**Kick-off: unmanned helicopter for crop spraying**

Spraying contractors want a machine for small terraced and wet fields where a tractor can't go. We will sell it through farm-machinery dealers, who also repair it, at 200 a year.

What it has to do:
- Carry 9 kg of spray liquid, and run 0.4 hours before its energy supply needs attention.
- Weigh no more than 14.5 kg before anything is filled in, so that two people can lift it.
- Spray at least 1.5 l/min over a swath of at least 4 m. Contractors stock 110-degree flat-fan tips, size 01, which pass 0.39 l/min at 3 bar; use those.
- Take its filling through the usual 120 mm funnel.
- Travel assembled on a van floor 2.0 m long and 0.75 m wide.
- Be made ready with the rotor at rest, because someone stands beside it.
- Keep the rotor turning freely if the drive fails in the air, with steering intact.
- On loss of the 2.4 GHz radio link, stop spray and drive but keep the controls live.
- Land fully loaded at 0.5 m/s sink without permanent bending.
- Work from 0 to 45 °C in spray drift and dust, and stand a low-pressure wash.

Money: aim for a factory cost of 7,000 euros, with no more than 20,000 euros of tooling in all. Dealers should be able to replace damaged pieces singly.

We are a light-machinery maker. We have or can buy casting, forging, machining, sheet work, welding, plastics moulding, composites, printing, electronics and surface finishing, and the usual distributors supply standard parts.

Bring a layout, the sums behind it, and a plain verdict on each target.

# The design

**How much rotor, and what turns it**

Dry machine and liquid come to 23.5 kg on the brief's figures. With the energy supply I size for 26 kg, or 255 N, in thin air at 45 °C.

The van floor limits the rotor, since the tail rotor has to sit beyond the main disc. A radius of 1.2 m would put the tail axis at 1.4 m and the whole machine at 2.02 m with the tail blades level. I choose 0.95 m. The disc is 2.84 m², the downwash √(255 / (2 × 1.11 × 2.84)) = 6.4 m/s, and at 65% efficiency the hover takes 2.5 kW. At 1,450 rpm that is 16 N m on the mast.

Batteries for 0.4 hours would hold 1.2 kWh, about 6 kg of cells, and need charging in the field. A flat-twin petrol engine of 80 cm³ weighs 2.4 kg, and a full tank adds 1 kg. It gives 5.4 kW, so 36 N m at the mast before losses and 33 N m rated, twice the hover. Hovering takes about 3 kW with tail and losses: 3 × 0.4 × 0.55 kg/kWh = 0.66 kg of fuel, or 0.9 litres. The tank holds about 1.3.

**From 9,400 to 1,450 rpm between two plates**

With the crankshaft upright, engine power needs no bevel gears; only the tail's 1 N m turns corners. The reduction is 6.46. One gear stage with a 17-tooth pinion of module 2 would need 110 teeth, a wheel 224 mm across, and the frame is 156 mm wide inside. So a toothed belt takes 42:26 and the gears 68:17, with a wheel of 140 mm.

The wheel is acetal, 24 mm wide, and runs dry on a steel pinion, where grease would collect dust. Tooth force at 36 N m is 36 / 0.068 = 529 N, and root stress 529 / (24 × 2 × 0.43) = 26 N/mm². Acetal's fatigue strength at the teeth's running temperature has to be set against that, and the wheel's life in heat needs a test.

A centrifugal clutch that engages at 4,000 rpm lets the engine idle with the rotor still. A 66 N m roller clutch inside the main gear lets the mast run on when the engine stops. The tail's gear sits on the mast side of it, so steering survives too. M5 cross bolts drive the 15 mm mast: 36 / 0.015 = 2,400 N on each shear plane, 169 N/mm² over the thread's 14.2 mm².

**Holding and turning the blades**

Each bought carbon blade weighs 0.36 kg with its mass near 0.5 m, and pulls 0.36 × 0.5 × 152² = 4.2 kN; grip and bolt bring it to 4.5 kN. A needle thrust bearing takes this, held by an M6 screw at 4,500 / 20.1 = 224 N/mm². For this screw and the cross bolts, strength class, preload and fatigue are still to be worked out.

At 12 degrees of pitch a blade twists toward flat with at most 0.36 × 0.075² / 12 × 152² × 0.20 = 0.8 N m, or 22 N at the 36 mm pitch arm. Three servos share two such links, about 15 N each; on 20 mm horns they give 60 N continuously.

The tail servo has less to spare. Its 0.5 N m on a 10 mm horn becomes 30 N at the slider and 0.46 N m at the two grips. The two blades ask 2 × 0.33 = 0.66 N m at 32 degrees. I therefore make the heads of the blade bolts' bushes into counterweights, which should leave about 0.06 N m a blade, still to be tested.

**A thin shaft a metre long**

At full torque the tail rotor must push 36 / 1.15 = 31 N. A 10 × 1 mm aluminium tube drives it at 6,850 rpm. Unsupported, this tube whirls near 1,600 rpm, and with one middle bearing near 6,400, too close to running speed. Two bearings cut the spans to about 340 mm and raise the figure to some 13,000. They sit on O-rings in the boom, which are softer than the sum assumes, so it must be redone with their give and the whirl speed measured.

If the plug that carries the tail case were bonded into the boom, a dealer would have to replace both when one is bent. So four M3 screws hold it, and draw the boom's wall onto it. Full thrust acts 47 mm behind them and loads two of them with 31 × 47 / 45 = 32 N each, which is little for M3.

**Frame, and where the money goes**

Two 2 mm plates of 7075 carry milled decks, so a dealer replaces one plate after a crash. A cast gearbox would need patterns and tie everything together. Carbon plates and boom would be lighter, but the cost aim decides for aluminium. On the 45 × 1 mm boom this costs 0.37 − 0.21 = 0.16 kg.

At 200 a year I mill, turn and laser-cut the metal. Fan, air duct and small brackets are printed in nylon powder, which allows a shrouded fan with swept blades in one piece. Only the two polyethylene tanks get moulds. Rotational moulding suits such hollow bodies; it asks for an even 2.5 mm wall, round corners and draft. The landing gear is bent tube, welded and then aged. Bearings, servos, pump, belt, mitre gears and radio are bought.

**Nine litres that mustn't upset the balance**

A tank in the nose, 300 mm ahead of the mast, would shift the centre of mass by 9 × 300 / 26 = 104 mm as it emptied. I hang a flat tank under the frame, its middle about 30 mm behind the mast, and the shift is 10 mm. Three troughs sunk in its top damp the slosh. The filler stands 143 mm to port, so a 120 mm funnel clears the side plate by 3 mm and its screw heads by 2.

Five tips at 2.5 bar pass 5 × 0.39 × √(2.5 / 3) = 1.8 l/min, within the pump's rated 2, if it still gives that much at this pressure. The end nozzles are 2.28 m apart, so a rigid boom wouldn't fit the van. The arms fold aft on friction hinges. Their tubes carry the liquid, and a short hose bridges each hinge.

**Wiring, building, mending**

A battery of 11.1 V and 4 Ah holds 44 Wh; the electronics use 60 × 0.4 = 24. Most of the long leads run along the side plates and pass under a heat shield below the muffler. None crosses a turning joint.

Gears and mast are stacked between the decks first, then come one side plate, engine and belt, and the second plate. Swashplate and head follow. The tail slides in as a finished unit, and landing gear, tanks, spray boom and blades come last. The engine plate slides in slots to tension the belt. To change it, the top cross bar, fan cover, fan, duct and the lower countershaft bar come off.

**Against the brief**

- Payload of 9 kg: met on power, with a rated torque twice the hover's. The tank's 9.4 litres are an estimate with little to spare, to be tested by filling one.
- Running time: to be tested; on the sum it takes 0.9 of 1.3 litres.
- Dry mass: missed. The pieces add up to an estimated 15.8 kg before leads and hoses. A carbon boom would save only 0.16 of the 1.3 kg too much. Does the buyer accept the weight, or pay for carbon plates, boom and further lightening?
- Flow: to be tested; the tips pass 1.8 l/min if the pump holds 2.5 bar. Swath: to be tested, as the fans and downwash must widen 2.28 m to 4 m.
- Funnel: to be tested. The 2 mm at the screw heads can vanish in the moulded tank's tolerance and its place in the straps; the filler must then move outward.
- Van floor: met with the main blades folded aft on their bolts, 1.77 of 2.0 m with the tail blades level and 0.62 of 0.75 m over the hinges of the folded spray arms.
- Rotor at rest while starting: to be tested; the engine, cold too, must idle below the clutch's 4,000 rpm. Free and steerable after engine failure: met by the roller clutch, with the tail's gear on its mast side.
- Radio loss: two transistors cut pump and ignition while the servos stay fed; to be tested.
- Landing at 0.5 m/s: to be tested. I estimate the arches bend for good above 0.8 m/s.
- Heat, dust and washing: to be tested. The electronics box has a gasket, but only the swashplate's and clutch bell's ball bearings are specified as sealed. The others need seals, and the open needle thrust bearings covers.
- Cost and tooling: not costed. Aluminium, printed nylon and just two moulded products serve them, but quotes must be added up against the 7,000 and 20,000 euros.
- Single replacement: missed in places. Plates, decks, brackets and the tail boom unscrew singly, but the landing gear is one weldment, and the tail struts, torque tube and spray tubes have bonded fittings. Screwed or pinned joints must replace these welds and bonds, which the model still has, before release, with seals where the tubes carry liquid. They add weight, their strength has to be worked out, and the landing test must be made with them.

Three more choices are mine. The head is stiff, so the blades flap by bending; what this does to spindle and cross-drilled mast must be calculated. There is no rotor brake, so the crew waits for the rotor to stop. Someone may still walk into the coasting blades. That hazard stays open: the mast needs a brake before release, and the manual must keep everyone out of reach until the blades stand still. And in plan only 15 mm separates the main disc from the tail disc, whose top also lies 50 mm below the hub's centre.

design.py (build123d, millimetres) builds the pieces and their assembly, and ends with product, the parts list, where each made piece names the folder of its shop programs. Its other words: bodies: what moves as one, the first standing still; joins: how the copies of a body hold; joints: a tree, each at 0 in the pose drawn; stops: copies that meet at the end of a range; loops: pins that close a linkage; couples: gears, screws, belts and cables; cables: drawn only; order: each copy with the way it comes from, and how far; show: about six seconds of the product at work; yearly: how many are made in a year; spec: the ratings, loads, sizes and flows of such a product; drives: what moves each axis; tools: tool points with their payload; balances: it walks, flies, swims or balances. Part 1 of 5:

FILE: design.py
"""Petrol crop-spraying helicopter. The mast stands on the z axis, the nose points to -y, port is +x."""
import functools
import math
from typing import NamedTuple

from build123d import *


# ---- Main rotor
ROTOR_R, HUB_Z, AZIMUTH = 950, 650, -48.9
BLADE_PITCH, PRECONE, CHORD, LEAD = 5, 1.5, 75, 0.28  # LEAD: the share of the chord ahead of the bolt
BOLT_R, BOLT_D, BOLT_L, ROOT_R, ROOT_T, ROOT_L = 88, 8, 30, 17, 20, 65  # ISO 7379 shoulder screw 8 x 30, M6
LAG = 95  # how far a blade folds, until its root meets the floor of the fork
HUB_HALF, HUB_FLAT, HUB_STEM_D, HUB_DROP = 22, 13, 34, 56
GRIP_D, GRIP_FROM, GRIP_TO, GRIP_FLAT, FORK_D, FORK_FROM, FORK_FLAT = 28, 24, 100, 12.5, 34, 67, 15.5
SPINDLE_D, SPINDLE_HALF, DAMPER_D, DAMPER_L, DAMPER_SQUEEZE, DAMPER_BUSH_L = 10, 54, 18, 10, 0.5, 5
THRUST_RING_T, NEEDLES_T, SPINDLE_CAP_T = 3.3, 3.1, 3
PITCH_ARM_R, PITCH_ARM_T, PITCH_ARM_SCREWS = 36, 8, (33, 43)
MAST_D, MAST_BORE, MAST_TOP, HUB_BOLT_Z, SLEEVE_BOLT_Z = 15, 9, 638, 622, 412
MAST_SLIM, MAST_SLIM_Z = 14.95, 530  # ground, so that the 15 mm bore of the swash ball slides on it

# ---- Swashplate, followers and servos
SWASH_Z, FIXED_BALL_R, TURNING_BALL_R, TURNING_BALL_UP = 546, 40, 30, 12
FOLLOWER_Z, FOLLOWER_L, FOLLOWER_PIVOT_L = 600, 34, 12
GUIDE_Y, GUIDE_T, GUIDE_SCREW_X, ROLLER_D = 44, 6, 7.5, 6
SWASH_SERVOS = ((270, 1), (30, 1), (150, -1))  # bearing from the mast, and the side that the case lies to
SERVO_Z, HORN_L, HORN_FACE, SERVO_TRAVEL = 494, 20, 7, 32
SERVO_L, SERVO_W, SERVO_H, SERVO_MID, EAR_TOP, EAR_T = 40, 20, 36, 10, 7.5, 2.5
SERVO_HOLES = [(SERVO_MID + u, v) for u in (-24, 24) for v in (-5, 5)]  # standard servo, 48 x 10
MOUNT_T, MOUNT_SCREW_X = 6, 16
BALL_BASE, BALL_TOP, BALL_END_L, ROD_IN = 4.5, 3.5, 18, 8  # M3 ball link
SHOULDER_D, SHOULDER_L, LINK_PLAY = 4, 5, 0.1  # M3 shoulder screw

# ---- Frame
FRAME_IN, PLATE_T = 78, 2
PLATE_EDGE = 0.3  # every cut edge of side plates and fin is broken so far, on both faces
FRAME_OUT = FRAME_IN + PLATE_T
DECK_T, TOP_DECK_Z, LOW_DECK_Z = 10, 514, 390  # the faces that look at each other
BAR_FROM, DECK_FROM, BAR_SCREW_Y, DECK_SCREW_Y = -104, -68.5, (-98, -74.5), (-63.5, 0)
BULKHEAD_HALF, BULKHEAD_SCREW_X, CHAMBER_TOP, CHAMBER_ROOF, SEAL_D, SEAL_L = 20, 13, 12, 18, 14, 4
WEB_Y, WEB_TOP, WEB_FLANGE_TO, SHIELD_Z, SHIELD_FROM, WEB_SCREWS = -66, 379, -44, 270, -146, ((-53, 286), (-53, 368))
ENGINE_Z, ENGINE_PLATE_T, ENGINE_SCREW, ENGINE_PLATE_SCREW_Y = 386, 8, 24, (-63, -30, 30)
CYLINDER_DROP, EXHAUST_X, THROTTLE_Y, THROTTLE_SERVO_X, NIPPLE_DROP = 36, 58, -49, 54, 54
HEAD_X, HALL_DROP, COWL_T, COWL_HALF, COWL_FROM, COWL_LID, COWL_DEPTHS = 84, 17, 1, 31.5, 25, 4.5, (56, 25)
CROSS_BARS = ((-249, 446), (-157, 517), (203, 284))  # red bar, top bar, strut bar
TRAY_Z, TRAY_FROM, TRAY_TO, TRAY_SCREW_Y, FLANGE_SCREW_DROP = 294, -434, -205, (-244, -216), 15
SHELF_Z, SHELF_FROM, SHELF_TO, SHELF_SCREW_Y = 314, 40, 160, (54, 146)

# ---- Transmission
MODULE, MAIN_TEETH, PINION_TEETH, MAIN_GEAR_Z, MAIN_GEAR_W, MAIN_WEB = 2, 68, 17, 452, 24, 8
TAIL_MODULE, TAIL_GEAR_TEETH, TAKEOFF_TEETH, TAIL_GEAR_Z, TAIL_GEAR_W, TAIL_WEB = 1.5, 85, 18, 435, 10, 5
BACKLASH = 0.12
BELT_PITCH, BELT_W, BELT_CENTRES, SMALL_PULLEY, LARGE_PULLEY, PULLEY_Z, PULLEY_W = 5, 20, 94.1, 26, 42, 403, 24
GROOVE_R, GROOVE_DEPTH, TIP_R = 1.6, 2.1, 0.5  # HTD 5M pulley
PULLEY_STOCK = 2  # on a blank's radius, so that the grooves can be drilled
MITRE_MODULE, MITRE_TEETH, MITRE_BACK, MITRE_PIN = 1.25, 20, 23, 18.5
ONE_WAY_Z, ONE_WAY_L, GEAR_HUB_D, END_PLAY = 446, 30, 42, 0.1
COUNTER_Y = -MODULE * (MAIN_TEETH + PINION_TEETH) / 2
TAKEOFF_Y = TAIL_MODULE * (TAIL_GEAR_TEETH + TAKEOFF_TEETH) / 2
CRANK_Y = COUNTER_Y - BELT_CENTRES
DUCT_H, DUCT_X, DUCT_Y, COVER_R, COVER_H, COVER_SCREW = 60, 75, 35, 72, 38, 55
FAN_R, FAN_EYE_R, FUNNEL_UP, BELT_SLOT = 54, 40, 40, (21.5, 28.5, 33)
DUCT_FEET = [(x, y) for x in (-42, 42) for y in (-28.5, 28.5)]

# ---- Tail
TAIL_Y, TAIL_Z, TAIL_X, TAIL_R, TAIL_PITCH, TAIL_CHORD = 1150, 415, -85, 185, 8, 38
BOOM_D, BOOM_WALL, BLOCK_Y, BLOCK_T, WING, BLOCK_SCREW_Z = 45, 1, (131, 198), 10, 12, 6.5
PLUG_NOSE, PLUG_FLANGE, PLUG_L, TAIL_PLUG_L, PLUG_SEAT, PLUG_SCREW, NOSE_SCREW = 12, 15, 27, 60, 19, 24, 8
BOOM_SLACK = 1  # the torque tube sets the tail's length; this gap at the boom's front end takes up the sawn lengths
CARRIER_Y, STUB_OUT, STUB_SEAT, STUB_IN, STUB_PIN = (450, 790), 14, 21, 25, 15
BOOM_FROM, BOOM_TO = TAKEOFF_Y + MITRE_BACK + PLUG_FLANGE + BOOM_SLACK, TAIL_Y - MITRE_BACK - PLUG_FLANGE
TUBE_FROM, TUBE_TO = TAKEOFF_Y + MITRE_BACK + STUB_SEAT, TAIL_Y - MITRE_BACK - STUB_SEAT
AERIAL_Y, STRUT_Y, CLAMP_T, CLAMP_EAR, CLAMP_DROP, CLAMP_PAD = 730, 870, 12, 9, 34, 30
FRONT_GUIDE_Y, EYE_BUSH_D = 470, 6
CASE_HALF, CASE_PORT, CASE_BORE, CAP_SCREW, FIN_SCREWS = 18, 21, 30, 13.5, ((26, -10), (26, 10))
TAIL_GRIP_D, TAIL_GRIP_FROM, TAIL_GRIP_TO, TAIL_GRIP_FLAT, TAIL_FORK_FROM = 20, 11, 51, 9, 32
TAIL_BOLT_R, TAIL_BOLT_L, TAIL_ROOT_R, TAIL_ROOT_T, TAIL_ROOT_L = 44, 25, 10, 7, 24
TAIL_THRUST_FROM, TAIL_STUB, TAIL_BUSH_D, WEIGHT_D, WEIGHT_T = 17, 26.5, 7, 11, 4
SLIDER_X, YOKE_X, YOKE_HALF, TAIL_ARM, RING_FLAT = -45, -60, 6, 15, 13
CRANK_LONG, CRANK_SHORT, CRANK_PIVOT_D, CRANK_PIVOT_L, BRACKET_T = 28, 17, 6, 35, 4
TAIL_SERVO_X, TAIL_HORN_L, TAIL_TRAVEL, SERVO_TRAY_T = -45, 10, (-31, 22), 4
STRUT_D, STRUT_EYE_T, STRUT_FROM = 10, 6, 18

# ---- Landing gear
TRACK, GEAR_D, ARCH_WALL, SKID_WALL = 500, 16, 2, 1.5
ARCH_Y, ARCH_Z, ARCH_R = (-80, 220), 230, 110
SKID_FROM, SKID_TO, SKID_R = -250, 390, 49
FOOT_T, FOOT_HALF, FOOT_SCREW_Y, FOOT_SCREW_UP, ARCH_BUSH_D = 13, 16, 9, 19, 7

# ---- Spray system
TANK_R, TANK_HALF, TANK_FROM, TANK_TO, TANK_WALL, KEEL_DROP = 33, 172, -205, 260, 2.5, 16
TANK_TOP = ARCH_Z - GEAR_D / 2
KEEL_FROM, SUMP_Y, SUMP_Z, FILLER_X, FILLER_Y, FILLER_D, FILLER_H, FILLER_BOSS = -130, 40, 127, 143, 118, 45, 16, 2
BEAD_X, BEAD_R, BEAD_H, BEAD_PLAY, BOSS_D, BOSS_L = (20, 60), 16, 12, 0.5, 18, 12
KEEL_BAFFLE, CROSS_BAFFLE, BAFFLE_R, BAFFLE_LIP, BAFFLE_DRAFT = (-135, 190, 64), (36, 122, 54), 5, 6, 5  # from, to, depth
STRAP_W, STRAP_LOOP_W, STRAP_TURN = 20, 12, 16  # STRAP_TURN: how far round an arch's bend a strap is looped
SPRAY_Y, SPRAY_Z, SPRAY_D, SPRAY_WALL, DIHEDRAL = -180, 122, 16, 2, 7
SOCKET_X, SOCKET_L, FOLD_X, FITTING_HALF, LUG_T, FOLD = 208, 24, 290, 13, 9, 90
LUG_R, STOP_R, STOP_D, SADDLE_CAP_DROP, SADDLE_SCREW_X, SADDLE_SCREW_Y = 20, 13, 6, 11.5, 12, 8
NOZZLES = (242, 790)  # along an arm, from the mouth of its knuckle
FAN_TURN = 8  # so that neighbouring fans pass each other
TEE_D, TEE_UP, TEE_DOWN, TEE_PORT_D = 22, 12, 17, 6
PUMP_Y, PUMP_Z, PUMP_SCREWS = -385, 262, [(x, y) for x in (-24, 24) for y in (-15, 15)]

# ---- Nose
FUEL_L, FUEL_W, FUEL_H, FUEL_R, FUEL_WALL, FUEL_X, FUEL_Y, RUBBER_T = 220, 80, 90, 20, 2.5, 15, -311, 6
FUEL_NECK_X, FUEL_NECK_D, FUEL_NECK_H, FUEL_STRAP_X = 80, 34, 22, (-27, 58)
FUEL_BOSS, NECK_STEP = 1.5, 9
BOX_L, BOX_W, BOX_H, BOX_WALL, BOX_Y, BOX_PAD, LID_T = 160, 80, 58, 2.5, -395, 4, 3
BOX_FEET, ISOLATOR_HOLE = [(x, y) for x in (-66, 66) for y in (-27, 27)], 8
LID_SCREWS = [(x, y) for x in (-68, 0, 68) for y in (-37, 37)]
MOUTH_X, MOUTH_Y, GASKET_W, GASKET_T, GASKET_SQUEEZE = 74.5, 30.5, 3.2, 2, 0.6
GLAND_X, GLAND_D, GLAND_L, FUEL_LINE_HOLE, LID_HOLE = 57.5, 20, 20, 9, 5
LEAD_D, HEAVY_LEAD_D, LANES = 2.5, 5, [(x, y) for x in (-4, 4) for y in (-2, 2)]  # four leads round a heavy one in each gland
BOARD_L, BOARD_W, BOARD_T, BOARD_UP = 104, 60, 1.6, 13
BOARD_HOLES = [(x, y) for x in (-47.5, 47.5) for y in (-25.5, 25.5)]
SOCKETS = {"battery": (-34.5, -24), "switch": (-47, 13), "pump": (-5, -24), "controller": (4, 8.5), "ignition": (33, -20.5),
           "servo 3": (-33, 25), "tail servo": (-18.5, 25), "throttle": (-4, 25), "servo 1": (18.5, 25), "servo 2": (33, 25)}
BATTERY_Y, IGNITION_Y = 130, 68

# ---- Standard sizes
PITCH = {2: 0.4, 2.5: 0.45, 3: 0.5, 4: 0.7, 5: 0.8, 6: 1, 8: 1.25, 10: 1, 12: 1}  # ISO coarse; M10 x 1 on the crankshaft, M12 x 1 in the clutch
PRESS, GRIPPED = 0.01, 0.01  # bearing seats: m5 on a shaft, N7 in a housing
BONDED, DOWELLED = 0.04, 0.02  # room for retaining compound; what a dowel's hole is reamed under size
CLEAR = {3: 3.4, 4: 4.5, 5: 5.5, 6: 6.6}
BEARINGS = {"6002": (15, 32, 9), "6001": (12, 28, 8), "6800": (10, 19, 5), "6801": (12, 21, 5), "6802": (15, 24, 5), "6806": (30, 42, 7),
            "688": (8, 16, 5), "696": (6, 15, 5), "695": (5, 13, 4)}
X, Y, Z = Vector(1, 0, 0), Vector(0, 1, 0), Vector(0, 0, 1)
SIDES = (1, -1)  # port, starboard


# ======== Sketches and features that many pieces share
class Hole(NamedTuple):
    """From its mouth into the piece. kind: drilled, tapped, reamed, flat (bottomed), seat (bored, with a lead-in)."""
    at: tuple
    along: Vector
    d: float
    depth: float
    kind: str = "drilled"
    blind: bool = False


def tapped(at, along, d, depth, blind=True):
    return Hole(at, along, d, depth, "tapped", blind)


def polar(r, angle):
    return r * math.cos(math.radians(angle)), r * math.sin(math.radians(angle))


def ring_of(r, count, start=0):
    return [polar(r, start + k * 360 / count) for k in range(count)]


def seat(at, z=Z, x=None):
    return Location(Plane(Vector(at), x_dir=x, z_dir=z))


def point(place, at=(0, 0, 0)):
    return (place * Pos(*at)).position


def way(place, along):
    return point(place, along) - point(place)


def heads(place, holes, over=0):
    """Where screws bear that go into these holes through a piece of thickness `over`."""
    return [place * seat(Vector(h.at) - h.along * over, -h.along) for h in holes]


def mirrored(points):
    return [(-p[0], *p[1:]) for p in reversed(points)]


def outline(points, plane=Plane.XY, r=0):
    """A polygon; a third number, or r, rounds a corner."""
    if sum(a[0] * b[1] - b[0] * a[1] for a, b in zip(points, points[1:] + points[:1])) < 0:
        points = points[::-1]
    with BuildSketch(plane) as sketch:
        Polygon(*[p[:2] for p in points], align=None)
        for p in points:
            if radius := p[2] if len(p) > 2 else r:
                fillet(sketch.vertices().sort_by_distance((*p[:2], 0))[0], radius)
    return sketch.sketch


def rectangle(u0, u1, v0, v1, plane=Plane.XY, r=0):
    return outline([(u0, v0), (u1, v0), (u1, v1), (u0, v1)], plane, r)


def discs(d, centres=((0, 0),), plane=Plane.XY):
    with BuildSketch(plane) as sketch:
        with Locations(*centres):
            Circle(d / 2)
    return sketch.sketch


def wrap(circles, plane=Plane.XY, grow=0):
    """What a band encloses that is stretched round circles (u, v, radius), listed anticlockwise."""
    normals = [math.degrees(math.atan2(b[1] - a[1], b[0] - a[0]) - math.acos((a[2] - b[2]) / math.dist(a[:2], b[:2])))
               for a, b in zip(circles, circles[1:] + circles[:1])]
    on = lambda c, angle: Vector(*c[:2]) + Vector(polar(c[2] + grow, angle))
    with BuildSketch(plane) as sketch:
        with BuildLine():
            for k, c in enumerate(circles):
                start, end = normals[k - 1], normals[k]
                ThreePointArc(on(c, start), on(c, start + (end - start) % 360 / 2), on(c, end))
                Line(on(c, end), on(circles[(k + 1) % len(circles)], end))
        make_face()
    return sketch.sketch


def level(z):
    return Plane.XY.offset(z)


def across(y):
    """The plane of x and z at y; it faces the nose."""
    return Plane.XZ.offset(-y)


def steps(start, *runs):
    """Points (r, z) of a stepped round: each run is (diameter, up to z), or (diameter, diameter, up to z) for a cone."""
    points = []
    for *d, end in runs:
        points += [p for p in ((d[0] / 2, start), (d[-1] / 2, end)) if p not in points[-1:]]
        start = end
    return points


def lathe(outside, inside=None, edge=0.3):
    """The half section of a turned piece, with a lead-in on each outer corner."""
    points = outside + (inside or [(0, outside[0][1]), (0, outside[-1][1])])[::-1]
    broken = []
    for a, p, b in zip(points[-1:] + points, points, points[1:] + points[:1]):
        u, v = Vector(a) - Vector(p), Vector(b) - Vector(p)
        if edge and p[0] and abs(u.dot(v)) < 1e-6 and v.cross(u).Z > 0 and min(u.length, v.length) > 2.5 * edge:
            broken += [tuple(Vector(p) + w.normalized() * edge)[:2] for w in (u, v)]
        else:
            broken.append(p)
    return broken


def half(section):
    return outline(section, Plane.XZ)


def drill(holes):
    """Cuts holes in the piece that is being built. A blind one ends in the drill's point."""
    for h in holes:
        r, depth = h.d / 2, h.depth
        section = [(0, 0), (r + 0.4, 0), (r, 0.4)] if h.kind == "seat" else [(0, 0), (r, 0)]
        section.append((r, depth))
        if h.blind and h.kind == "tapped":
            r, depth = r - PITCH[h.d] / 2, depth + 2 * PITCH[h.d]
            section += [(r, h.depth), (r, depth)]
        section.append((0, depth + (0.6 * r if h.blind else 0)))
        place = seat(h.at, h.along)
        revolve(place * half(section), Axis(h.at, h.along), mode=Mode.SUBTRACT)


def tooth_gaps(module, teeth, plane):
    """The gaps of an involute gear of 20 degrees, with a tooth on +x."""
    pitch_r, pressure = module * teeth / 2, math.radians(20)
    base, root, tip = pitch_r * math.cos(pressure), pitch_r - 1.25 * module, pitch_r + 1.3 * module
    involute = lambda r: math.tan(a := math.acos(min(base / r, 1))) - a
    gap = lambda r: math.degrees((math.pi * module / 2 + BACKLASH) / (2 * pitch_r) + involute(r) - involute(pitch_r))
    low = root + 0.35 * module
    flank = [polar(r, gap(r)) for r in (low + (tip - low) * k / 6 for k in range(7))]
    floor = polar(root, gap(low) - math.degrees(0.27 * module / root))
    flip = lambda p: (p[0], -p[1])
    with BuildSketch() as one:
        with BuildLine():
            Spline(*flank)
            Spline(*map(flip, flank))
            RadiusArc(floor, flank[0], 0.45 * module)
            RadiusArc(flip(flank[0]), flip(floor), 0.45 * module)
            Line(floor, flip(floor))
            Line(flank[-1], flip(flank[-1]))
        make_face()
    with BuildSketch(plane) as sketch:
        with PolarLocations(0, teeth, 180 / teeth):
            add(one.sketch)
    return sketch.sketch


def pulley_d(teeth):
    return teeth * BELT_PITCH / math.pi - 1.14  # HTD 5M


def pulley_grooves(teeth):
    return [Hole((*p, 0), Z, 2 * GROOVE_R, PULLEY_W, "flat") for p in ring_of(pulley_d(teeth) / 2 - GROOVE_DEPTH + GROOVE_R, teeth)]


def pulley_profile(teeth):
    """Round grooves that flare through the radii of the tips, so that the belt's teeth roll in."""
    with BuildSketch() as profile:
        Circle(pulley_d(teeth) / 2)
        add(discs(2 * GROOVE_R, [h.at[:2] for h in pulley_grooves(teeth)]), mode=Mode.SUBTRACT)
        fillet([v for v in profile.vertices() if Vector(v).length < pulley_d(teeth) / 2 + 0.01], TIP_R)
    return profile.sketch


def pulley_teeth(teeth):
    """Cuts the teeth in a pulley's blank."""
    with BuildSketch() as stock:
        Circle(pulley_d(teeth) / 2 + 2 * PULLEY_STOCK)
        add(pulley_profile(teeth), mode=Mode.SUBTRACT)
    extrude(stock.sketch, PULLEY_W, mode=Mode.SUBTRACT)


def turned(section, holes=()):
    with BuildPart() as piece:
        revolve(half(section), Axis.Z)
        drill(holes)
    return piece.part


def tube(d, wall, length, holes=()):
    with BuildPart() as piece:
        with BuildSketch():
            Circle(d / 2)
            Circle(d / 2 - wall, mode=Mode.SUBTRACT)
        extrude(amount=length)
        drill(holes)
    return piece.part


def cross_hole(z, d, through, along=X, kind="reamed"):
    return Hole(tuple(Z * z - along * through / 2), along, d, through, kind)


# ======== Frame
def servo_seat(angle, hand):
    out, along = Vector(polar(1, angle)), Vector(polar(hand, angle + 90))
    return seat(out * (FIXED_BALL_R + BALL_BASE + HORN_FACE) + along * HORN_L + Z * SERVO_Z, -out, along)


def mount_seat(servo):
    back = way(servo, Z)
    return seat(point(servo, (SERVO_MID, 0, -EAR_TOP - EAR_T - MOUNT_T)), back, Z.cross(back))


SERVO_SEATS = [servo_seat(*s) for s in SWASH_SERVOS]
MOUNT_SEATS = [mount_seat(s) for s in SERVO_SEATS]
MOUNT_TOP = TOP_DECK_Z - SERVO_Z
MOUNT_FACE_HOLES = [tapped((u - SERVO_MID, v, MOUNT_T), -Z, 3, MOUNT_T, False) for u, v in SERVO_HOLES]
MOUNT_TOP_HOLES = [tapped((s * MOUNT_SCREW_X, MOUNT_TOP, MOUNT_T / 2), -Y, 3, 7.5, False) for s in SIDES]


def make_servo_mount():
    side = [(SERVO_L / 2 + 0.3, MOUNT_TOP - 7.5, 2.2), (SERVO_L / 2 + 0.3, -10), (29, -10, 2), (29, MOUNT_TOP, 2)]
    with BuildPart() as piece:
        extrude(outline(side + mirrored(side)), MOUNT_T)
        drill(MOUNT_FACE_HOLES + MOUNT_TOP_HOLES)
    return piece.part


BULKHEAD_Y = TAKEOFF_Y + MITRE_BACK + PLUG_NOSE / 2
DECK_SIDE = [(FRAME_IN, DECK_FROM, 2), (FRAME_IN, 9, 2), (BULKHEAD_HALF + 1, BULKHEAD_Y + PLUG_NOSE / 2, 3)]
DECK_WINDOWS = [[(25, 6), (62, 6), (36, 52), (11, 52), (11, 22)], [(27, -6), (71, -6), (71, -57), (19, -57), (19, -16)]]
DECK_SHAFTS = ((0, "6002", 8), (TAKEOFF_Y, "688", 5), (COUNTER_Y, "6001", 8))  # y, bearing, depth of its seat
DECK_SEATS = [Hole((0, y, 0), Z, BEARINGS[b][1] - GRIPPED, depth, "seat") for y, b, depth in DECK_SHAFTS[:2]]
DECK_HOLES = ([Hole((*tuple(point(m, h.at))[:2], 0), Z, CLEAR[3], DECK_T) for m in MOUNT_SEATS for h in MOUNT_TOP_HOLES]
              + [Hole((s * GUIDE_SCREW_X, GUIDE_Y + GUIDE_T / 2, 0), Z, CLEAR[3], DECK_T) for s in SIDES]
              + [Hole((s * BULKHEAD_SCREW_X, BULKHEAD_Y, 0), Z, CLEAR[4], DECK_T) for s in SIDES])
DECK_EDGE_HOLES, BAR_EDGE_HOLES = ([tapped((s * FRAME_IN, y, DECK_T / 2), X * -s, 4, 9.5) for s in SIDES for y in ys] for ys in (DECK_SCREW_Y, BAR_SCREW_Y))


def make_bearing_deck():
    """Carries mast and take-off shaft; the lower deck is the same piece turned over."""
    with BuildPart() as piece:
        extrude(outline(DECK_SIDE + mirrored(DECK_SIDE)), DECK_T)
        for window in DECK_WINDOWS + [mirrored(w) for w in DECK_WINDOWS]:
            extrude(outline(window, r=5.5), DECK_T, mode=Mode.SUBTRACT)
        extrude(rectangle(-13, 13, -57, -22, r=5.5), DECK_T, mode=Mode.SUBTRACT)
        for h in DECK_SEATS:
            extrude(discs(round(h.d) - 4, [h.at[:2]]), DECK_T, mode=Mode.SUBTRACT)
        drill(DECK_SEATS + DECK_HOLES + DECK_EDGE_HOLES)
    return piece.part


BAR_SEAT = Hole((0, COUNTER_Y, 0), Z, BEARINGS["6001"][1] + 0.02, DECK_SHAFTS[2][2], "seat")


def make_countershaft_bar():
    """Butts on a deck's front face. The lower one slips off its bearing, and lets the belt pass the shaft's end."""
    with BuildPart() as piece:
        extrude(rectangle(-FRAME_IN, FRAME_IN, BAR_FROM, DECK_FROM, r=2), DECK_T)
        for s in SIDES:
            extrude(rectangle(*sorted((s * 20, s * 63)), BAR_FROM + 7, DECK_FROM - 7, r=5.5), DECK_T, mode=Mode.SUBTRACT)
        extrude(discs(round(BAR_SEAT.d) - 4, [BAR_SEAT.at[:2]]), DECK_T, mode=Mode.SUBTRACT)
        drill([BAR_SEAT] + BAR_EDGE_HOLES)
    return piece.part


BULKHEAD_ENDS = (LOW_DECK_Z - TAIL_Z, TOP_DECK_Z - TAIL_Z)
APEX = PLUG_NOSE + MITRE_BACK  # the bulkhead's z runs forward from its rear face
BULKHEAD_SEAT = Hole((0, 0, 0), Z, CASE_BORE, APEX - 8.5, "seat")
CHAMBER_BORES = [Hole((0, BULKHEAD_ENDS[0], APEX), Y, CASE_BORE, CHAMBER_TOP - BULKHEAD_ENDS[0], "seat"), Hole((0, CHAMBER_TOP, APEX), Y, SEAL_D - GRIPPED, SEAL_L, "seat"),
                 Hole((0, CHAMBER_TOP + SEAL_L, APEX), Y, 10, CHAMBER_ROOF - CHAMBER_TOP - SEAL_L)]
BULKHEAD_HOLES = [tapped((s * BULKHEAD_SCREW_X, y, PLUG_NOSE / 2), Y * inward, 4, 7.5) for y, inward in zip(BULKHEAD_ENDS, SIDES) for s in SIDES]
BULKHEAD_NOSE_HOLES = [Hole((s * BULKHEAD_HALF, 0, PLUG_NOSE - NOSE_SCREW), X * -s, CLEAR[3], 5.4) for s in SIDES]
GREASE_HOLES = [tapped((s * BULKHEAD_HALF, -MITRE_PIN, APEX), X * -s, 4, 5.4, False) for s in SIDES]  # the mitre gear's pin is driven through them


def make_boom_bulkhead():
    """Braces the decks against each other, holds the boom's nose, and is the case of the front mitre gears.

    The lower deck, the boom plug and a lip seal shut its chamber, which is packed a third full with gear grease."""
    nose = [(BULKHEAD_HALF, PLUG_NOSE), (BULKHEAD_HALF, APEX + BULKHEAD_HALF - 1, 14)]
    with BuildPart() as piece:
        extrude(rectangle(-BULKHEAD_HALF, BULKHEAD_HALF, *BULKHEAD_ENDS), PLUG_NOSE)
        extrude(outline(nose + mirrored(nose), across(CHAMBER_ROOF)), CHAMBER_ROOF - BULKHEAD_ENDS[0])
        extrude(rectangle(7 - BULKHEAD_HALF, BULKHEAD_HALF - 7, CHAMBER_ROOF + 7, BULKHEAD_ENDS[1] - 14, r=6.5), PLUG_NOSE, mode=Mode.SUBTRACT)
        drill([BULKHEAD_SEAT] + CHAMBER_BORES + BULKHEAD_HOLES + BULKHEAD_NOSE_HOLES + GREASE_HOLES)
    return piece.part


ENGINE_BOLTS = [(x * ENGINE_SCREW, y * ENGINE_SCREW) for x in SIDES for y in SIDES]
THROTTLE_SERVO = seat((THROTTLE_SERVO_X, THROTTLE_Y, -EAR_TOP - EAR_T), -Z, -X)  # on the engine plate
ENGINE_BOLT_HOLES = [Hole((*p, ENGINE_PLATE_T), -Z, CLEAR[5], ENGINE_PLATE_T) for p in ENGINE_BOLTS]
DUCT_FOOT_HOLES = [tapped((*p, ENGINE_PLATE_T), -Z, 3, ENGINE_PLATE_T, False) for p in DUCT_FEET]
THROTTLE_SERVO_HOLES = [tapped((*tuple(point(THROTTLE_SERVO, (*p, 0)))[:2], ENGINE_PLATE_T), -Z, 3, ENGINE_PLATE_T, False) for p in SERVO_HOLES]
ENGINE_PILOT = Hole((0, 0, ENGINE_PLATE_T), -Z, 32, ENGINE_PLATE_T, "seat")
ENGINE_EDGE_HOLES = [tapped((s * FRAME_IN, y, ENGINE_PLATE_T / 2), X * -s, 4, 9.5) for s in SIDES for y in ENGINE_PLATE_SCREW_Y]


def make_engine_plate():
    servo_x = THROTTLE_SERVO_X - SERVO_MID
    with BuildPart() as piece:
        extrude(rectangle(-FRAME_IN, FRAME_IN, -68, DUCT_Y + 1, r=2), ENGINE_PLATE_T)
        for window in ((30, 73, -23, 23), (-73, -30, -23, 23), (-72, 10, -58, -38)):
            extrude(rectangle(*window, r=4.5), ENGINE_PLATE_T, mode=Mode.SUBTRACT)
        extrude(rectangle(servo_x - 20.6, servo_x + 20.6, THROTTLE_Y - 10.8, THROTTLE_Y + 10.8, r=2.2), ENGINE_PLATE_T, mode=Mode.SUBTRACT)
        drill([ENGINE_PILOT] + ENGINE_BOLT_HOLES + DUCT_FOOT_HOLES + THROTTLE_SERVO_HOLES + ENGINE_EDGE_HOLES)
    return piece.part


PLATE_OUTLINE = [(-256, 268, 6), (-200, 268, 20), (-135, 239, 20), (238, 239, 4), (238, 256, 6), (211, 272, 6), (211, 434, 8), (135, 442, 20),
                 (55, 524, 12), (-165, 524, 8), (-256, 452, 8)]
PLATE_WINDOWS = [[(CRANK_Y - 36, 314), (CRANK_Y + 36, 314), (CRANK_Y + 36, 382), (CRANK_Y - 36, 382)],
                 [(-236, 403), (-112, 403), (-112, 508), (-158, 508), (-236, 446)],
                 [(-98, 398), (-6, 398), (-98, 496)], [(-88, 508), (8, 508), (8, 406)],
                 [(22, 398), (116, 398), (116, 442), (50, 508), (22, 508)],
                 [(-131, 290), (-72, 276), (-72, 372), (-131, 372)],
                 [(-36, 253), (16, 253), (16, 286), (-36, 286)], [(28, 253), (82, 253), (82, 286), (28, 286)], [(94, 253), (168, 253), (186, 286), (94, 286)],
                 [(-36, 322), (16, 322), (16, 372), (-36, 372)], [(28, 322), (82, 322), (82, 379), (28, 374)], [(94, 322), (196, 322), (196, 388), (94, 380)]]
FOOT_SCREWS = [(y + s * FOOT_SCREW_Y, ARCH_Z + FOOT_SCREW_UP) for y in ARCH_Y for s in SIDES]
FLANGE_SCREWS = [(y, TRAY_Z - FLANGE_SCREW_DROP) for y in TRAY_SCREW_Y] + [(y, SHELF_Z - FLANGE_SCREW_DROP) for y in SHELF_SCREW_Y] + list(WEB_SCREWS)
FRAME_SCREWS = [(y, z) for y in DECK_SCREW_Y + BAR_SCREW_Y for z in (LOW_DECK_Z - DECK_T / 2, TOP_DECK_Z + DECK_T / 2)] + list(CROSS_BARS[:2]) + FOOT_SCREWS
BLOCK_SCREWS = [(y, TAIL_Z + s * BLOCK_SCREW_Z) for y in BLOCK_Y for s in SIDES]
FUEL_LINE_AT = (CRANK_Y + THROTTLE_Y, ENGINE_Z - NIPPLE_DROP)
ENGINE_SLOTS = [(CRANK_Y + y, ENGINE_Z + ENGINE_PLATE_T / 2) for y in ENGINE_PLATE_SCREW_Y]


def make_side_plate():
    """Drawn in y and z of the aircraft."""
    with BuildPart() as piece:
        extrude(outline(PLATE_OUTLINE), PLATE_T)
        for window in PLATE_WINDOWS:
            extrude(outline(window, r=7), PLATE_T, mode=Mode.SUBTRACT)
        with BuildSketch():
            with Locations(*FRAME_SCREWS, *BLOCK_SCREWS, *FLANGE_SCREWS, CROSS_BARS[2]):
                Circle(CLEAR[4] / 2)
            with Locations(*ENGINE_SLOTS):  # the engine slides to tension the belt
                SlotCenterToCenter(3, CLEAR[4])
            with Locations(FUEL_LINE_AT):
                Circle(FUEL_LINE_HOLE / 2)
        extrude(amount=PLATE_T, mode=Mode.SUBTRACT)
    return piece.part


CROSS_BAR = lathe(steps(0, (10, 2 * FRAME_IN)))
CROSS_BAR_HOLES = [tapped((0, 0, 0), Z, 4, 10), tapped((0, 0, 2 * FRAME_IN), -Z, 4, 10)]


def make_cross_bar():
    return turned(CROSS_BAR, CROSS_BAR_HOLES)


BEND_R = 2
FUEL_STRAP_W, STRAP_T = 12, 1.5
TRAY_SLOT = (FUEL_STRAP_W + 1, 3)
TRAY_HOLES = [(CLEAR[4], [(x, PUMP_Y + y) for x, y in PUMP_SCREWS]), (ISOLATOR_HOLE, [(x, BOX_Y + y) for x, y in BOX_FEET]),
              (GLAND_D + 9, [(s * GLAND_X, BOX_Y) for s in SIDES]), (44, [(FUEL_X, FUEL_Y)])]
TRAY_SLOTS = [(x, FUEL_Y + s * (FUEL_W + STRAP_T) / 2) for x in FUEL_STRAP_X for s in SIDES]
TRAY_FLANGE = [(TRAY_FROM, 0), (TRAY_FROM, -13), (-262, -24), (TRAY_TO, -24), (TRAY_TO, 0)]
IGNITION_SCREWS = [(s * 28, 0) for s in SIDES]
BATTERY_L, BATTERY_W, BATTERY_H, BATTERY_STRAP_X = 135, 44, 26, (-38, 38)
SHELF_HOLES = [(CLEAR[4], [(x, IGNITION_Y + y) for x, y in IGNITION_SCREWS]), (34, [(0, IGNITION_Y), (0, BATTERY_Y)])]
SHELF_SLOTS = [(x, BATTERY_Y + s * (BATTERY_W + STRAP_T) / 2) for x in BATTERY_STRAP_X for s in SIDES]
SHELF_FLANGE = [(SHELF_FROM, 0), (SHELF_FROM, -23), (SHELF_TO, -23), (SHELF_TO, 0)]


def channel(flange, screws, holes, slots):
    """A tray between the side plates, its floor's top at z = 0, its flanges bent down."""
    drop = min(z for _, z in flange)
    side = [(FRAME_IN - PLATE_T, -PLATE_T, BEND_R), (FRAME_IN - PLATE_T, drop), (FRAME_IN, drop), (FRAME_IN, 0, BEND_R + PLATE_T)]
    with BuildPart() as piece:
        extrude(outline(side + mirrored(side), across(flange[-1][0])), flange[-1][0] - flange[0][0])
        extrude(outline(flange, Plane.YZ), FRAME_IN, both=True, mode=Mode.INTERSECT)
        extrude(discs(CLEAR[4], [(y, -FLANGE_SCREW_DROP) for y in screws], Plane.YZ), FRAME_IN, both=True, mode=Mode.SUBTRACT)
        with BuildSketch():
            for d, centres in holes:
                with Locations(*centres):
                    Circle(d / 2)
            with Locations(*slots):
                SlotCenterToCenter(*TRAY_SLOT)
        extrude(amount=-PLATE_T, mode=Mode.SUBTRACT)
    return piece.part


def make_nose_tray():
    return channel(TRAY_FLANGE, TRAY_SCREW_Y, TRAY_HOLES, TRAY_SLOTS)


def make_battery_shelf():
    return channel(SHELF_FLANGE, SHELF_SCREW_Y, SHELF_HOLES, SHELF_SLOTS)


WEB_HALF, WEB_FOOT, HALL_Z = FRAME_IN - PLATE_T - BEND_R, SHIELD_Z + PLATE_T + BEND_R, ENGINE_Z - HALL_DROP  # the web ends where its bends begin
WEB_HOLES = [(50, [(s * 36, 322) for s in SIDES]), (FUEL_LINE_HOLE, [(0, HALL_Z)])]


def make_frame_bulkhead():
    """Keeps the side plates square between landing gear and lower deck; its tongue shields the leads from the muffler."""
    back = WEB_Y + PLATE_T
    side = [(FRAME_IN - PLATE_T, back, BEND_R), (FRAME_IN - PLATE_T, WEB_FLANGE_TO), (FRAME_IN, WEB_FLANGE_TO), (FRAME_IN, WEB_Y, BEND_R + PLATE_T)]
    tongue = [(WEB_Y, WEB_TOP), (WEB_Y, SHIELD_Z + PLATE_T, BEND_R), (SHIELD_FROM, SHIELD_Z + PLATE_T), (SHIELD_FROM, SHIELD_Z), (back, SHIELD_Z, BEND_R + PLATE_T), (back, WEB_TOP)]
    with BuildPart() as piece:
        extrude(outline(side + mirrored(side), level(WEB_FOOT + PLATE_T)), WEB_TOP - WEB_FOOT - PLATE_T)
        extrude(outline(tongue, Plane.YZ), WEB_HALF - PLATE_T, both=True)
        extrude(discs(CLEAR[4], WEB_SCREWS, Plane.YZ), FRAME_IN, both=True, mode=Mode.SUBTRACT)
        for d, centres in WEB_HOLES:
            extrude(discs(d, centres, across(back)), PLATE_T, mode=Mode.SUBTRACT)
    return piece.part


# ======== Landing gear
SKID_TOP = GEAR_D / 2 + 2 * SKID_R
FOOT_X = FRAME_IN - FOOT_T / 2
ARCH_HOLES = ([Hole((s * FOOT_X, -GEAR_D / 2, ARCH_Z), Y, ARCH_BUSH_D, GEAR_D) for s in SIDES]
              + [Hole((s * TRACK / 2, -GEAR_D / 2, GEAR_D / 2), Y, GEAR_D, GEAR_D, "flat") for s in SIDES])  # coped to the skids
COPE = 2  # half the distance from the axis of the tube that a coped end meets
SKID_HOLES = [Hole((0, y, SKID_TOP + GEAR_D / 2), -Z, GEAR_D, GEAR_D, "flat") for y in ARCH_Y]


def bent_tube(path, wall, holes):
    with BuildPart() as piece:
        with BuildSketch(Plane(path @ 0, z_dir=path % 0)):
            Circle(GEAR_D / 2)
            Circle(GEAR_D / 2 - wall, mode=Mode.SUBTRACT)
        sweep(path=path)
        drill(holes)
    return piece.part


def make_arch():
    foot = GEAR_D / 2 + 2 * COPE
    with BuildLine() as path:
        FilletPolyline((-TRACK / 2, 0, foot), (-TRACK / 2, 0, ARCH_Z), (TRACK / 2, 0, ARCH_Z), (TRACK / 2, 0, foot), radius=ARCH_R)
    return bent_tube(path.wire(), ARCH_WALL, ARCH_HOLES)


def make_skid():
    low, front, rear = GEAR_D / 2, SKID_FROM + SKID_R, SKID_TO - SKID_R
    with BuildLine(Plane.YZ) as path:
        Line((ARCH_Y[0] - 2 * COPE, SKID_TOP), (front, SKID_TOP))
        ThreePointArc((front, SKID_TOP), (SKID_FROM, low + SKID_R), (front, low))
        Line((front, low), (rear, low))
        ThreePointArc((rear, low), (SKID_TO, low + SKID_R), (rear, SKID_TOP))
        Line((rear, SKID_TOP), (ARCH_Y[1] + 2 * COPE, SKID_TOP))
    return bent_tube(path.wire(), SKID_WALL, SKID_HOLES)


FOOT_FACE_HOLES = [tapped((s * FOOT_SCREW_Y, FOOT_SCREW_UP, FOOT_T), -Z, 4, FOOT_T, False) for s in SIDES]
FOOT_BOLT_HOLE = Hole((-12, 0, FOOT_T / 2), X, CLEAR[4], 24)


def make_gear_foot():
    """Straddles an arch and is screwed to a side plate."""
    side = [(12, -6, 2), (12, 9, 4.5), (FOOT_HALF - 1, 14, 3), (FOOT_HALF - 1, 25, 4)]
    with BuildPart() as piece:
        extrude(outline(side + mirrored(side)), FOOT_T)
        extrude(rectangle(-GEAR_D / 2 - 0.03, GEAR_D / 2 + 0.03, -GEAR_D, GEAR_D / 2, r=4.3), FOOT_T, mode=Mode.SUBTRACT)
        drill(FOOT_FACE_HOLES + [FOOT_BOLT_HOLE])
    return piece.part


def bush(d, bore, length):
    return lathe(steps(0, (d, length)), steps(0, (bore, length)), 0.2)


ARCH_BUSH = bush(ARCH_BUSH_D - 0.05, 4.2, GEAR_D)


def make_arch_bush():
    """Takes a foot bolt's clamp through the tube."""
    return turned(ARCH_BUSH)


CRANK_SHOULDER_Z = ENGINE_Z + ENGINE_PLATE_T
BELL_UP, BELL_FLOOR, BELL_H, SHOE_L, FAN_HUB_L, FLAT_AT = PULLEY_Z - CRANK_SHOULDER_Z, 28, 44, 15, 16, 4
CRANK_PILOT_D, CRANK_PILOT_L, SHOE_PILOT_D, SHOE_PILOT_L, FAN_BORE, WAVE_GAP = 12, 6, 13, 4, 10, 0.7
SHOE_UP = BELL_UP + BELL_FLOOR
SHOE_THREAD = (SHOE_UP + SHOE_PILOT_L + 1.5, SHOE_UP + SHOE_L - 0.5)
CLUTCH_SHAFT_L = SHOE_UP + SHOE_L + FAN_HUB_L + WAVE_GAP
CLUTCH_SHAFT = lathe(steps(0, (17.8, BELL_UP - END_PLAY), (15 + PRESS, SHOE_UP), (SHOE_PILOT_D - 0.02, SHOE_UP + SHOE_PILOT_L), (12, SHOE_THREAD[1]), (FAN_BORE, CLUTCH_SHAFT_L)))
CLUTCH_SHAFT_HOLES = [tapped((0, 0, 0), Z, 10, 22), tapped((0, 0, CLUTCH_SHAFT_L), -Z, 5, 12)]
CLUTCH_SHAFT_PILOT = Hole((0, 0, 0), Z, CRANK_PILOT_D + 0.02, CRANK_PILOT_L + 0.5, "seat")


def make_clutch_shaft():
    """Centred on the crankshaft's pilot. The engine's torque screws it and the clutch's rotor against their shoulders; the flat drives only the fan."""
    with BuildPart() as piece:
        revolve(half(CLUTCH_SHAFT), Axis.Z)
        extrude(rectangle(FLAT_AT, 9, -7, 7, level(SHOE_THREAD[1])), CLUTCH_SHAFT_L, mode=Mode.SUBTRACT)
        drill(CLUTCH_SHAFT_HOLES + [CLUTCH_SHAFT_PILOT])
    return piece.part


BELL_FLANGE_HOLES = [tapped((*p, 0), Z, 3, 6) for p in ring_of(15, 3)]
BELL = lathe(steps(0, (pulley_d(SMALL_PULLEY) + 2 * PULLEY_STOCK, PULLEY_W), (62, BELL_H)), steps(0, (24 - GRIPPED, 5), (21, BELL_FLOOR - 5), (24 - GRIPPED, BELL_FLOOR), (58, BELL_H)))


def make_clutch_bell():
    """Bell and engine pulley in one."""
    with BuildPart() as piece:
        revolve(half(BELL), Axis.Z)
        pulley_teeth(SMALL_PULLEY)
        drill(BELL_FLANGE_HOLES)
    return piece.part


CLUTCH_LINER = lathe(steps(0, (57.9, BELL_H - BELL_FLOOR)), steps(0, (54, BELL_H - BELL_FLOOR)))


def make_clutch_liner():
    return turned(CLUTCH_LINER)


def make_pulley_flange():
    with BuildPart() as piece:
        extrude(discs(48), PLATE_T)
        extrude(discs(21), PLATE_T, mode=Mode.SUBTRACT)
        extrude(discs(CLEAR[3], [h.at[:2] for h in BELL_FLANGE_HOLES]), PLATE_T, mode=Mode.SUBTRACT)
    return piece.part


def make_cooling_fan():
    """A shrouded impeller with its blades swept back; its lip runs round the cover's inlet ring."""
    with BuildPart() as piece:
        revolve(half([(0, 0), (12, 0), (12, 11), (FAN_R, 11), (FAN_R, 14), (12, 14), (11, FAN_HUB_L), (0, FAN_HUB_L)]), Axis.Z)
        with BuildSketch(level(14)):
            with PolarLocations(40.5, 12):
                Rectangle(26, 2, rotation=-25)
        extrude(amount=17)
        revolve(half([(FAN_EYE_R + 1, 32), (FAN_R, 28), (FAN_R, 32)]), Axis.Z, mode=Mode.SUBTRACT)
        revolve(half([(FAN_R, 27), (FAN_R, 29), (FAN_EYE_R + 2, 33), (FAN_EYE_R + 2, 36), (FAN_EYE_R, 36), (FAN_EYE_R, 30.5)]), Axis.Z)
        with BuildSketch():
            Circle(FAN_BORE / 2 + 0.1)
            with Locations((FLAT_AT + 0.1, 0)):
                Rectangle(4, 14, align=(Align.MIN, Align.CENTER), mode=Mode.SUBTRACT)
        extrude(amount=FAN_HUB_L, mode=Mode.SUBTRACT)
    return piece.part


COVER_SCREWS = [(x * COVER_SCREW, y * COVER_SCREW) for x in SIDES for y in SIDES]
DUCT_WALL, LUG_H = 2, 3
TAPPING_PILOT = 2.3  # for 2.9 mm screws in nylon


def make_cooling_duct():
    """Funnels the fan's air down to both cylinders; each run of the belt leaves by a slot in its rear wall."""
    with BuildPart() as piece:
        for x, y in COVER_SCREWS:
            extrude(wrap([(x, y, 5), (x * 0.85, y * 0.85, 8)], level(DUCT_H - DUCT_WALL)), DUCT_WALL)
        extrude(discs(8, COVER_SCREWS, level(DUCT_H - 9)), 9)
        extrude(rectangle(-DUCT_X, DUCT_X, -DUCT_Y, DUCT_Y, r=8), DUCT_H)
        revolve(half([(0, FUNNEL_UP), (DUCT_Y - 1, FUNNEL_UP), (FAN_R + 4, DUCT_H - 8.5), (FAN_R + 10, DUCT_H - DUCT_WALL), (COVER_R, DUCT_H - DUCT_WALL), (COVER_R, DUCT_H), (0, DUCT_H)]), Axis.Z)
        extrude(rectangle(DUCT_WALL - DUCT_X, DUCT_X - DUCT_WALL, DUCT_WALL - DUCT_Y, DUCT_Y - DUCT_WALL, r=6), DUCT_H - DUCT_WALL, mode=Mode.SUBTRACT)
        revolve(half([(0, FUNNEL_UP + 1), (DUCT_Y - 4, FUNNEL_UP + 1), (FAN_R + 3, DUCT_H - 6.7), (FAN_R + 9, DUCT_H), (0, DUCT_H)]), Axis.Z, mode=Mode.SUBTRACT)
        for s in SIDES:
            inner, outer, top = BELT_SLOT
            extrude(outline([(s * inner, 0), (s * outer, 0), (s * outer, top, 2), (s * inner, top, 2)], across(DUCT_Y)), DUCT_WALL, mode=Mode.SUBTRACT)
        for x, y in DUCT_FEET:
            extrude(rectangle(x - 6, x + 6, *sorted((math.copysign(24, y), math.copysign(DUCT_Y - 1, y)))), LUG_H)
        extrude(discs(CLEAR[3], DUCT_FEET), LUG_H, mode=Mode.SUBTRACT)
        extrude(discs(TAPPING_PILOT, COVER_SCREWS, level(DUCT_H - 9)), 9, mode=Mode.SUBTRACT)
    return piece.part


def make_fan_cover():
    ring = FAN_EYE_R - 2
    with BuildPart() as piece:
        for x, y in COVER_SCREWS:
            extrude(wrap([(x, y, 5), (x * 0.85, y * 0.85, 8)]), LUG_H)
        for wall, mode in ((0, Mode.ADD), (DUCT_WALL, Mode.SUBTRACT)):
            with BuildSketch(Plane.XZ):
                with BuildLine():
                    Polyline((30, COVER_H - wall), (0, COVER_H - wall), (0, 0), (COVER_R - wall, 0), (COVER_R - wall, 10))
                    Spline((COVER_R - wall, 10), (60 - wall / 2, 29 - wall), (30, COVER_H - wall), tangents=((0, 1), (-1, 0)))
                make_face()
            revolve(axis=Axis.Z, mode=mode)
        with BuildSketch(level(COVER_H - 6)):  # the inlet, with a finger guard
            Circle(ring - 1)
            for outer, mode in ((25, Mode.SUBTRACT), (23, Mode.ADD), (12, Mode.SUBTRACT)):
                Circle(outer, mode=mode)
            for angle in (0, 60, 120):
                Rectangle(2 * FAN_EYE_R, 3, rotation=angle, mode=Mode.SUBTRACT)
        extrude(amount=6, mode=Mode.SUBTRACT)
        revolve(half(lathe(steps(COVER_H - 13, (2 * ring, COVER_H - 1)), steps(COVER_H - 13, (2 * (ring - DUCT_WALL), COVER_H - 1)), 0)), Axis.Z)  # the inlet ring
        extrude(discs(CLEAR[3], COVER_SCREWS), LUG_H, mode=Mode.SUBTRACT)
    return piece.part


COWL_R, COWL_BEND_TOP, COWL_LID_TO, COWL_PLUG_HOLE = 1, -7.5, 76, 18
COWL_SCREWS = [(s * 14, -CYLINDER_DROP) for s in SIDES]


def cowl_wall(depth):
    """A side of a cowl, in x and z: it reaches up to the engine plate, and passes under the side plate."""
    return [(HEAD_X - COWL_R, -depth), (COWL_FROM, -depth), (COWL_FROM, -0.5), (FRAME_IN - 1, -0.5), (FRAME_IN - 1, COWL_BEND_TOP), (HEAD_X - COWL_R, COWL_BEND_TOP)]


def make_port_cowl():
    """Screwed to a cylinder's head, it forces the air down between the fins and over the head. Its rear wall ends over the exhaust."""
    end, flat, lid = HEAD_X + COWL_T, COWL_HALF - COWL_R, -COWL_LID - COWL_T
    with BuildPart() as piece:
        extrude(rectangle(HEAD_X, end, -flat, flat, level(COWL_BEND_TOP)), -COWL_DEPTHS[0] - COWL_BEND_TOP)
        for s, depth in zip((-1, 1), COWL_DEPTHS):
            inside, outside = s * COWL_HALF, s * (COWL_HALF + COWL_T)
            bend = [(HEAD_X, 0), (HEAD_X, inside, COWL_R), (COWL_LID_TO, inside), (COWL_LID_TO, outside), (end, outside, COWL_R + COWL_T), (end, 0)]
            extrude(outline(bend, level(-depth)), depth + COWL_BEND_TOP)
            extrude(outline(cowl_wall(depth), across(max(inside, outside))), COWL_T)
        tab = [(HEAD_X, -CYLINDER_DROP), (HEAD_X, lid, COWL_R), (COWL_LID_TO, lid), (COWL_LID_TO, -COWL_LID), (end, -COWL_LID, COWL_R + COWL_T), (end, -CYLINDER_DROP)]
        extrude(outline(tab, Plane.XZ), flat - 1.5, both=True)
        extrude(discs(COWL_PLUG_HOLE, [(0, -CYLINDER_DROP)], Plane.YZ.offset(HEAD_X)), COWL_T, mode=Mode.SUBTRACT)
        extrude(discs(CLEAR[4], COWL_SCREWS, Plane.YZ.offset(HEAD_X)), COWL_T, mode=Mode.SUBTRACT)
    return piece.part


def make_starboard_cowl():
    with BuildPart() as piece:
        add(mirror(make_port_cowl(), Plane.YZ, mode=Mode.PRIVATE))
    return piece.part


# ======== Transmission
SHAFT_ROOM = TOP_DECK_Z - LOW_DECK_Z - END_PLAY  # the shafts' z = 0 is the lower deck's top
PULLEY_UP, PULLEY_PIN_UP = PULLEY_Z - LOW_DECK_Z, 7
PINION_FROM, PINION_TO = MAIN_GEAR_Z - LOW_DECK_Z - 1, MAIN_GEAR_Z - LOW_DECK_Z + MAIN_GEAR_W + 1

COUNTERSHAFT = lathe(steps(-8, (12 + PRESS, 0), (15, PULLEY_UP + PULLEY_W), (17, PINION_FROM), (MODULE * (PINION_TEETH + 2), PINION_TO),
                           (14, SHAFT_ROOM), (12 + PRESS, SHAFT_ROOM + 8)))
COUNTERSHAFT_HOLES = [cross_hole(PULLEY_PIN_UP, 4, 15)]


def make_countershaft():
    with BuildPart() as piece:
        revolve(half(COUNTERSHAFT), Axis.Z)
        extrude(tooth_gaps(MODULE, PINION_TEETH, level(PINION_FROM)), PINION_TO - PINION_FROM, mode=Mode.SUBTRACT)
        drill(COUNTERSHAFT_HOLES)
    return piece.part


PULLEY_PIN_HOLE = cross_hole(PULLEY_PIN_UP - PULLEY_UP, 4, 24)
PULLEY_HOLES = [Hole((*p, 0), Z, 14, PULLEY_W) for p in ring_of(20.5, 7)]
PULLEY = lathe(steps(-12, (24, 0), (pulley_d(LARGE_PULLEY) + 2 * PULLEY_STOCK, PULLEY_W)), steps(-12, (15.02, PULLEY_W)))


def make_large_pulley():
    with BuildPart() as piece:
        revolve(half(PULLEY), Axis.Z)
        pulley_teeth(LARGE_PULLEY)
        drill([PULLEY_PIN_HOLE] + PULLEY_HOLES)
    return piece.part


TAKEOFF_FROM, TAKEOFF_TO = TAIL_GEAR_Z - LOW_DECK_Z - 1, TAIL_GEAR_Z - LOW_DECK_Z + TAIL_GEAR_W + 1
TAKEOFF_SHAFT = lathe(steps(-5, (8 + PRESS, TAKEOFF_FROM), (TAIL_MODULE * (TAKEOFF_TEETH + 2), TAKEOFF_TO), (10, SHAFT_ROOM), (8 + PRESS, SHAFT_ROOM + 5)))
TAKEOFF_PIN_TURN = 144
TAKEOFF_HOLES = [cross_hole(TAIL_Z - LOW_DECK_Z - MITRE_PIN, 2.5, 8, Vector(polar(1, TAKEOFF_PIN_TURN)))]
TAKEOFF_SPACER = bush(10.4, 8.1, TAIL_Z - MITRE_BACK - LOW_DECK_Z)


def make_takeoff_shaft():
    with BuildPart() as piece:
        revolve(half(TAKEOFF_SHAFT), Axis.Z)
        extrude(tooth_gaps(TAIL_MODULE, TAKEOFF_TEETH, level(TAKEOFF_FROM)), TAKEOFF_TO - TAKEOFF_FROM, mode=Mode.SUBTRACT)
        drill(TAKEOFF_HOLES)
    return piece.part


def make_takeoff_spacer():
    """Hands the mitre gear's thrust to the lower bearing, and so sets the depth of its mesh."""
    return turned(TAKEOFF_SPACER)


SLEEVE_Z, SLEEVE_TOP = LOW_DECK_Z + 1, ONE_WAY_Z + ONE_WAY_L + 0.2
TAIL_GEAR_UP, ONE_WAY_UP, SLEEVE_L = TAIL_GEAR_Z - SLEEVE_Z, ONE_WAY_Z - SLEEVE_Z, SLEEVE_TOP - SLEEVE_Z
RACE_D, SLEEVE_BORE = 25, MAST_D + 0.02
SLEEVE_FLANGE_HOLES = [tapped((*p, TAIL_GEAR_UP), -Z, 3, 4, False) for p in ring_of(18.5, 4, 45)]
SLEEVE_BOLT_HOLES = [cross_hole(SLEEVE_BOLT_Z - SLEEVE_Z, 5.1, 24, Y, "drilled"),
                     *[Hole((0, s * 12, SLEEVE_BOLT_Z - SLEEVE_Z), Y * -s, 10, 1.2, "flat") for s in SIDES]]


def sleeve_section(stock=0):
    """With grinding stock on race and bore."""
    return lathe(steps(0, (20, SLEEVE_BOLT_Z - SLEEVE_Z - 7), (24, TAIL_GEAR_UP - 4), (44, TAIL_GEAR_UP), (28, ONE_WAY_UP), (RACE_D + 2 * stock, SLEEVE_L)),
                 steps(0, (SLEEVE_BORE - 2 * stock, SLEEVE_L)))


def make_mast_sleeve():
    """Bolted to the mast; it carries the tail drive gear, and is the inner race of the one-way clutch."""
    return turned(sleeve_section(), SLEEVE_FLANGE_HOLES + SLEEVE_BOLT_HOLES)


SPACER_L = TOP_DECK_Z - 1 - END_PLAY - SLEEVE_TOP
MAST_SPACER = lathe(steps(0, (30, 2), (20, SPACER_L)), steps(0, (MAST_D + 0.2, SPACER_L)))


def make_mast_spacer():
    """Hands the lift from the sleeve to the upper bearing; faced to take out the end play."""
    return turned(MAST_SPACER)


HUB_FLANGE = MAIN_GEAR_Z - ONE_WAY_Z
GEAR_HUB = lathe(steps(0, (GEAR_HUB_D, HUB_FLANGE - 4), (60, HUB_FLANGE), (GEAR_HUB_D, ONE_WAY_L)), steps(0, (31.98, ONE_WAY_L)))  # N6, as a drawn cup wants in steel
GEAR_HUB_HOLES = [tapped((*p, HUB_FLANGE), -Z, 4, 4, False) for p in ring_of(26, 4, 45)]


def make_gear_hub():
    return turned(GEAR_HUB, GEAR_HUB_HOLES)
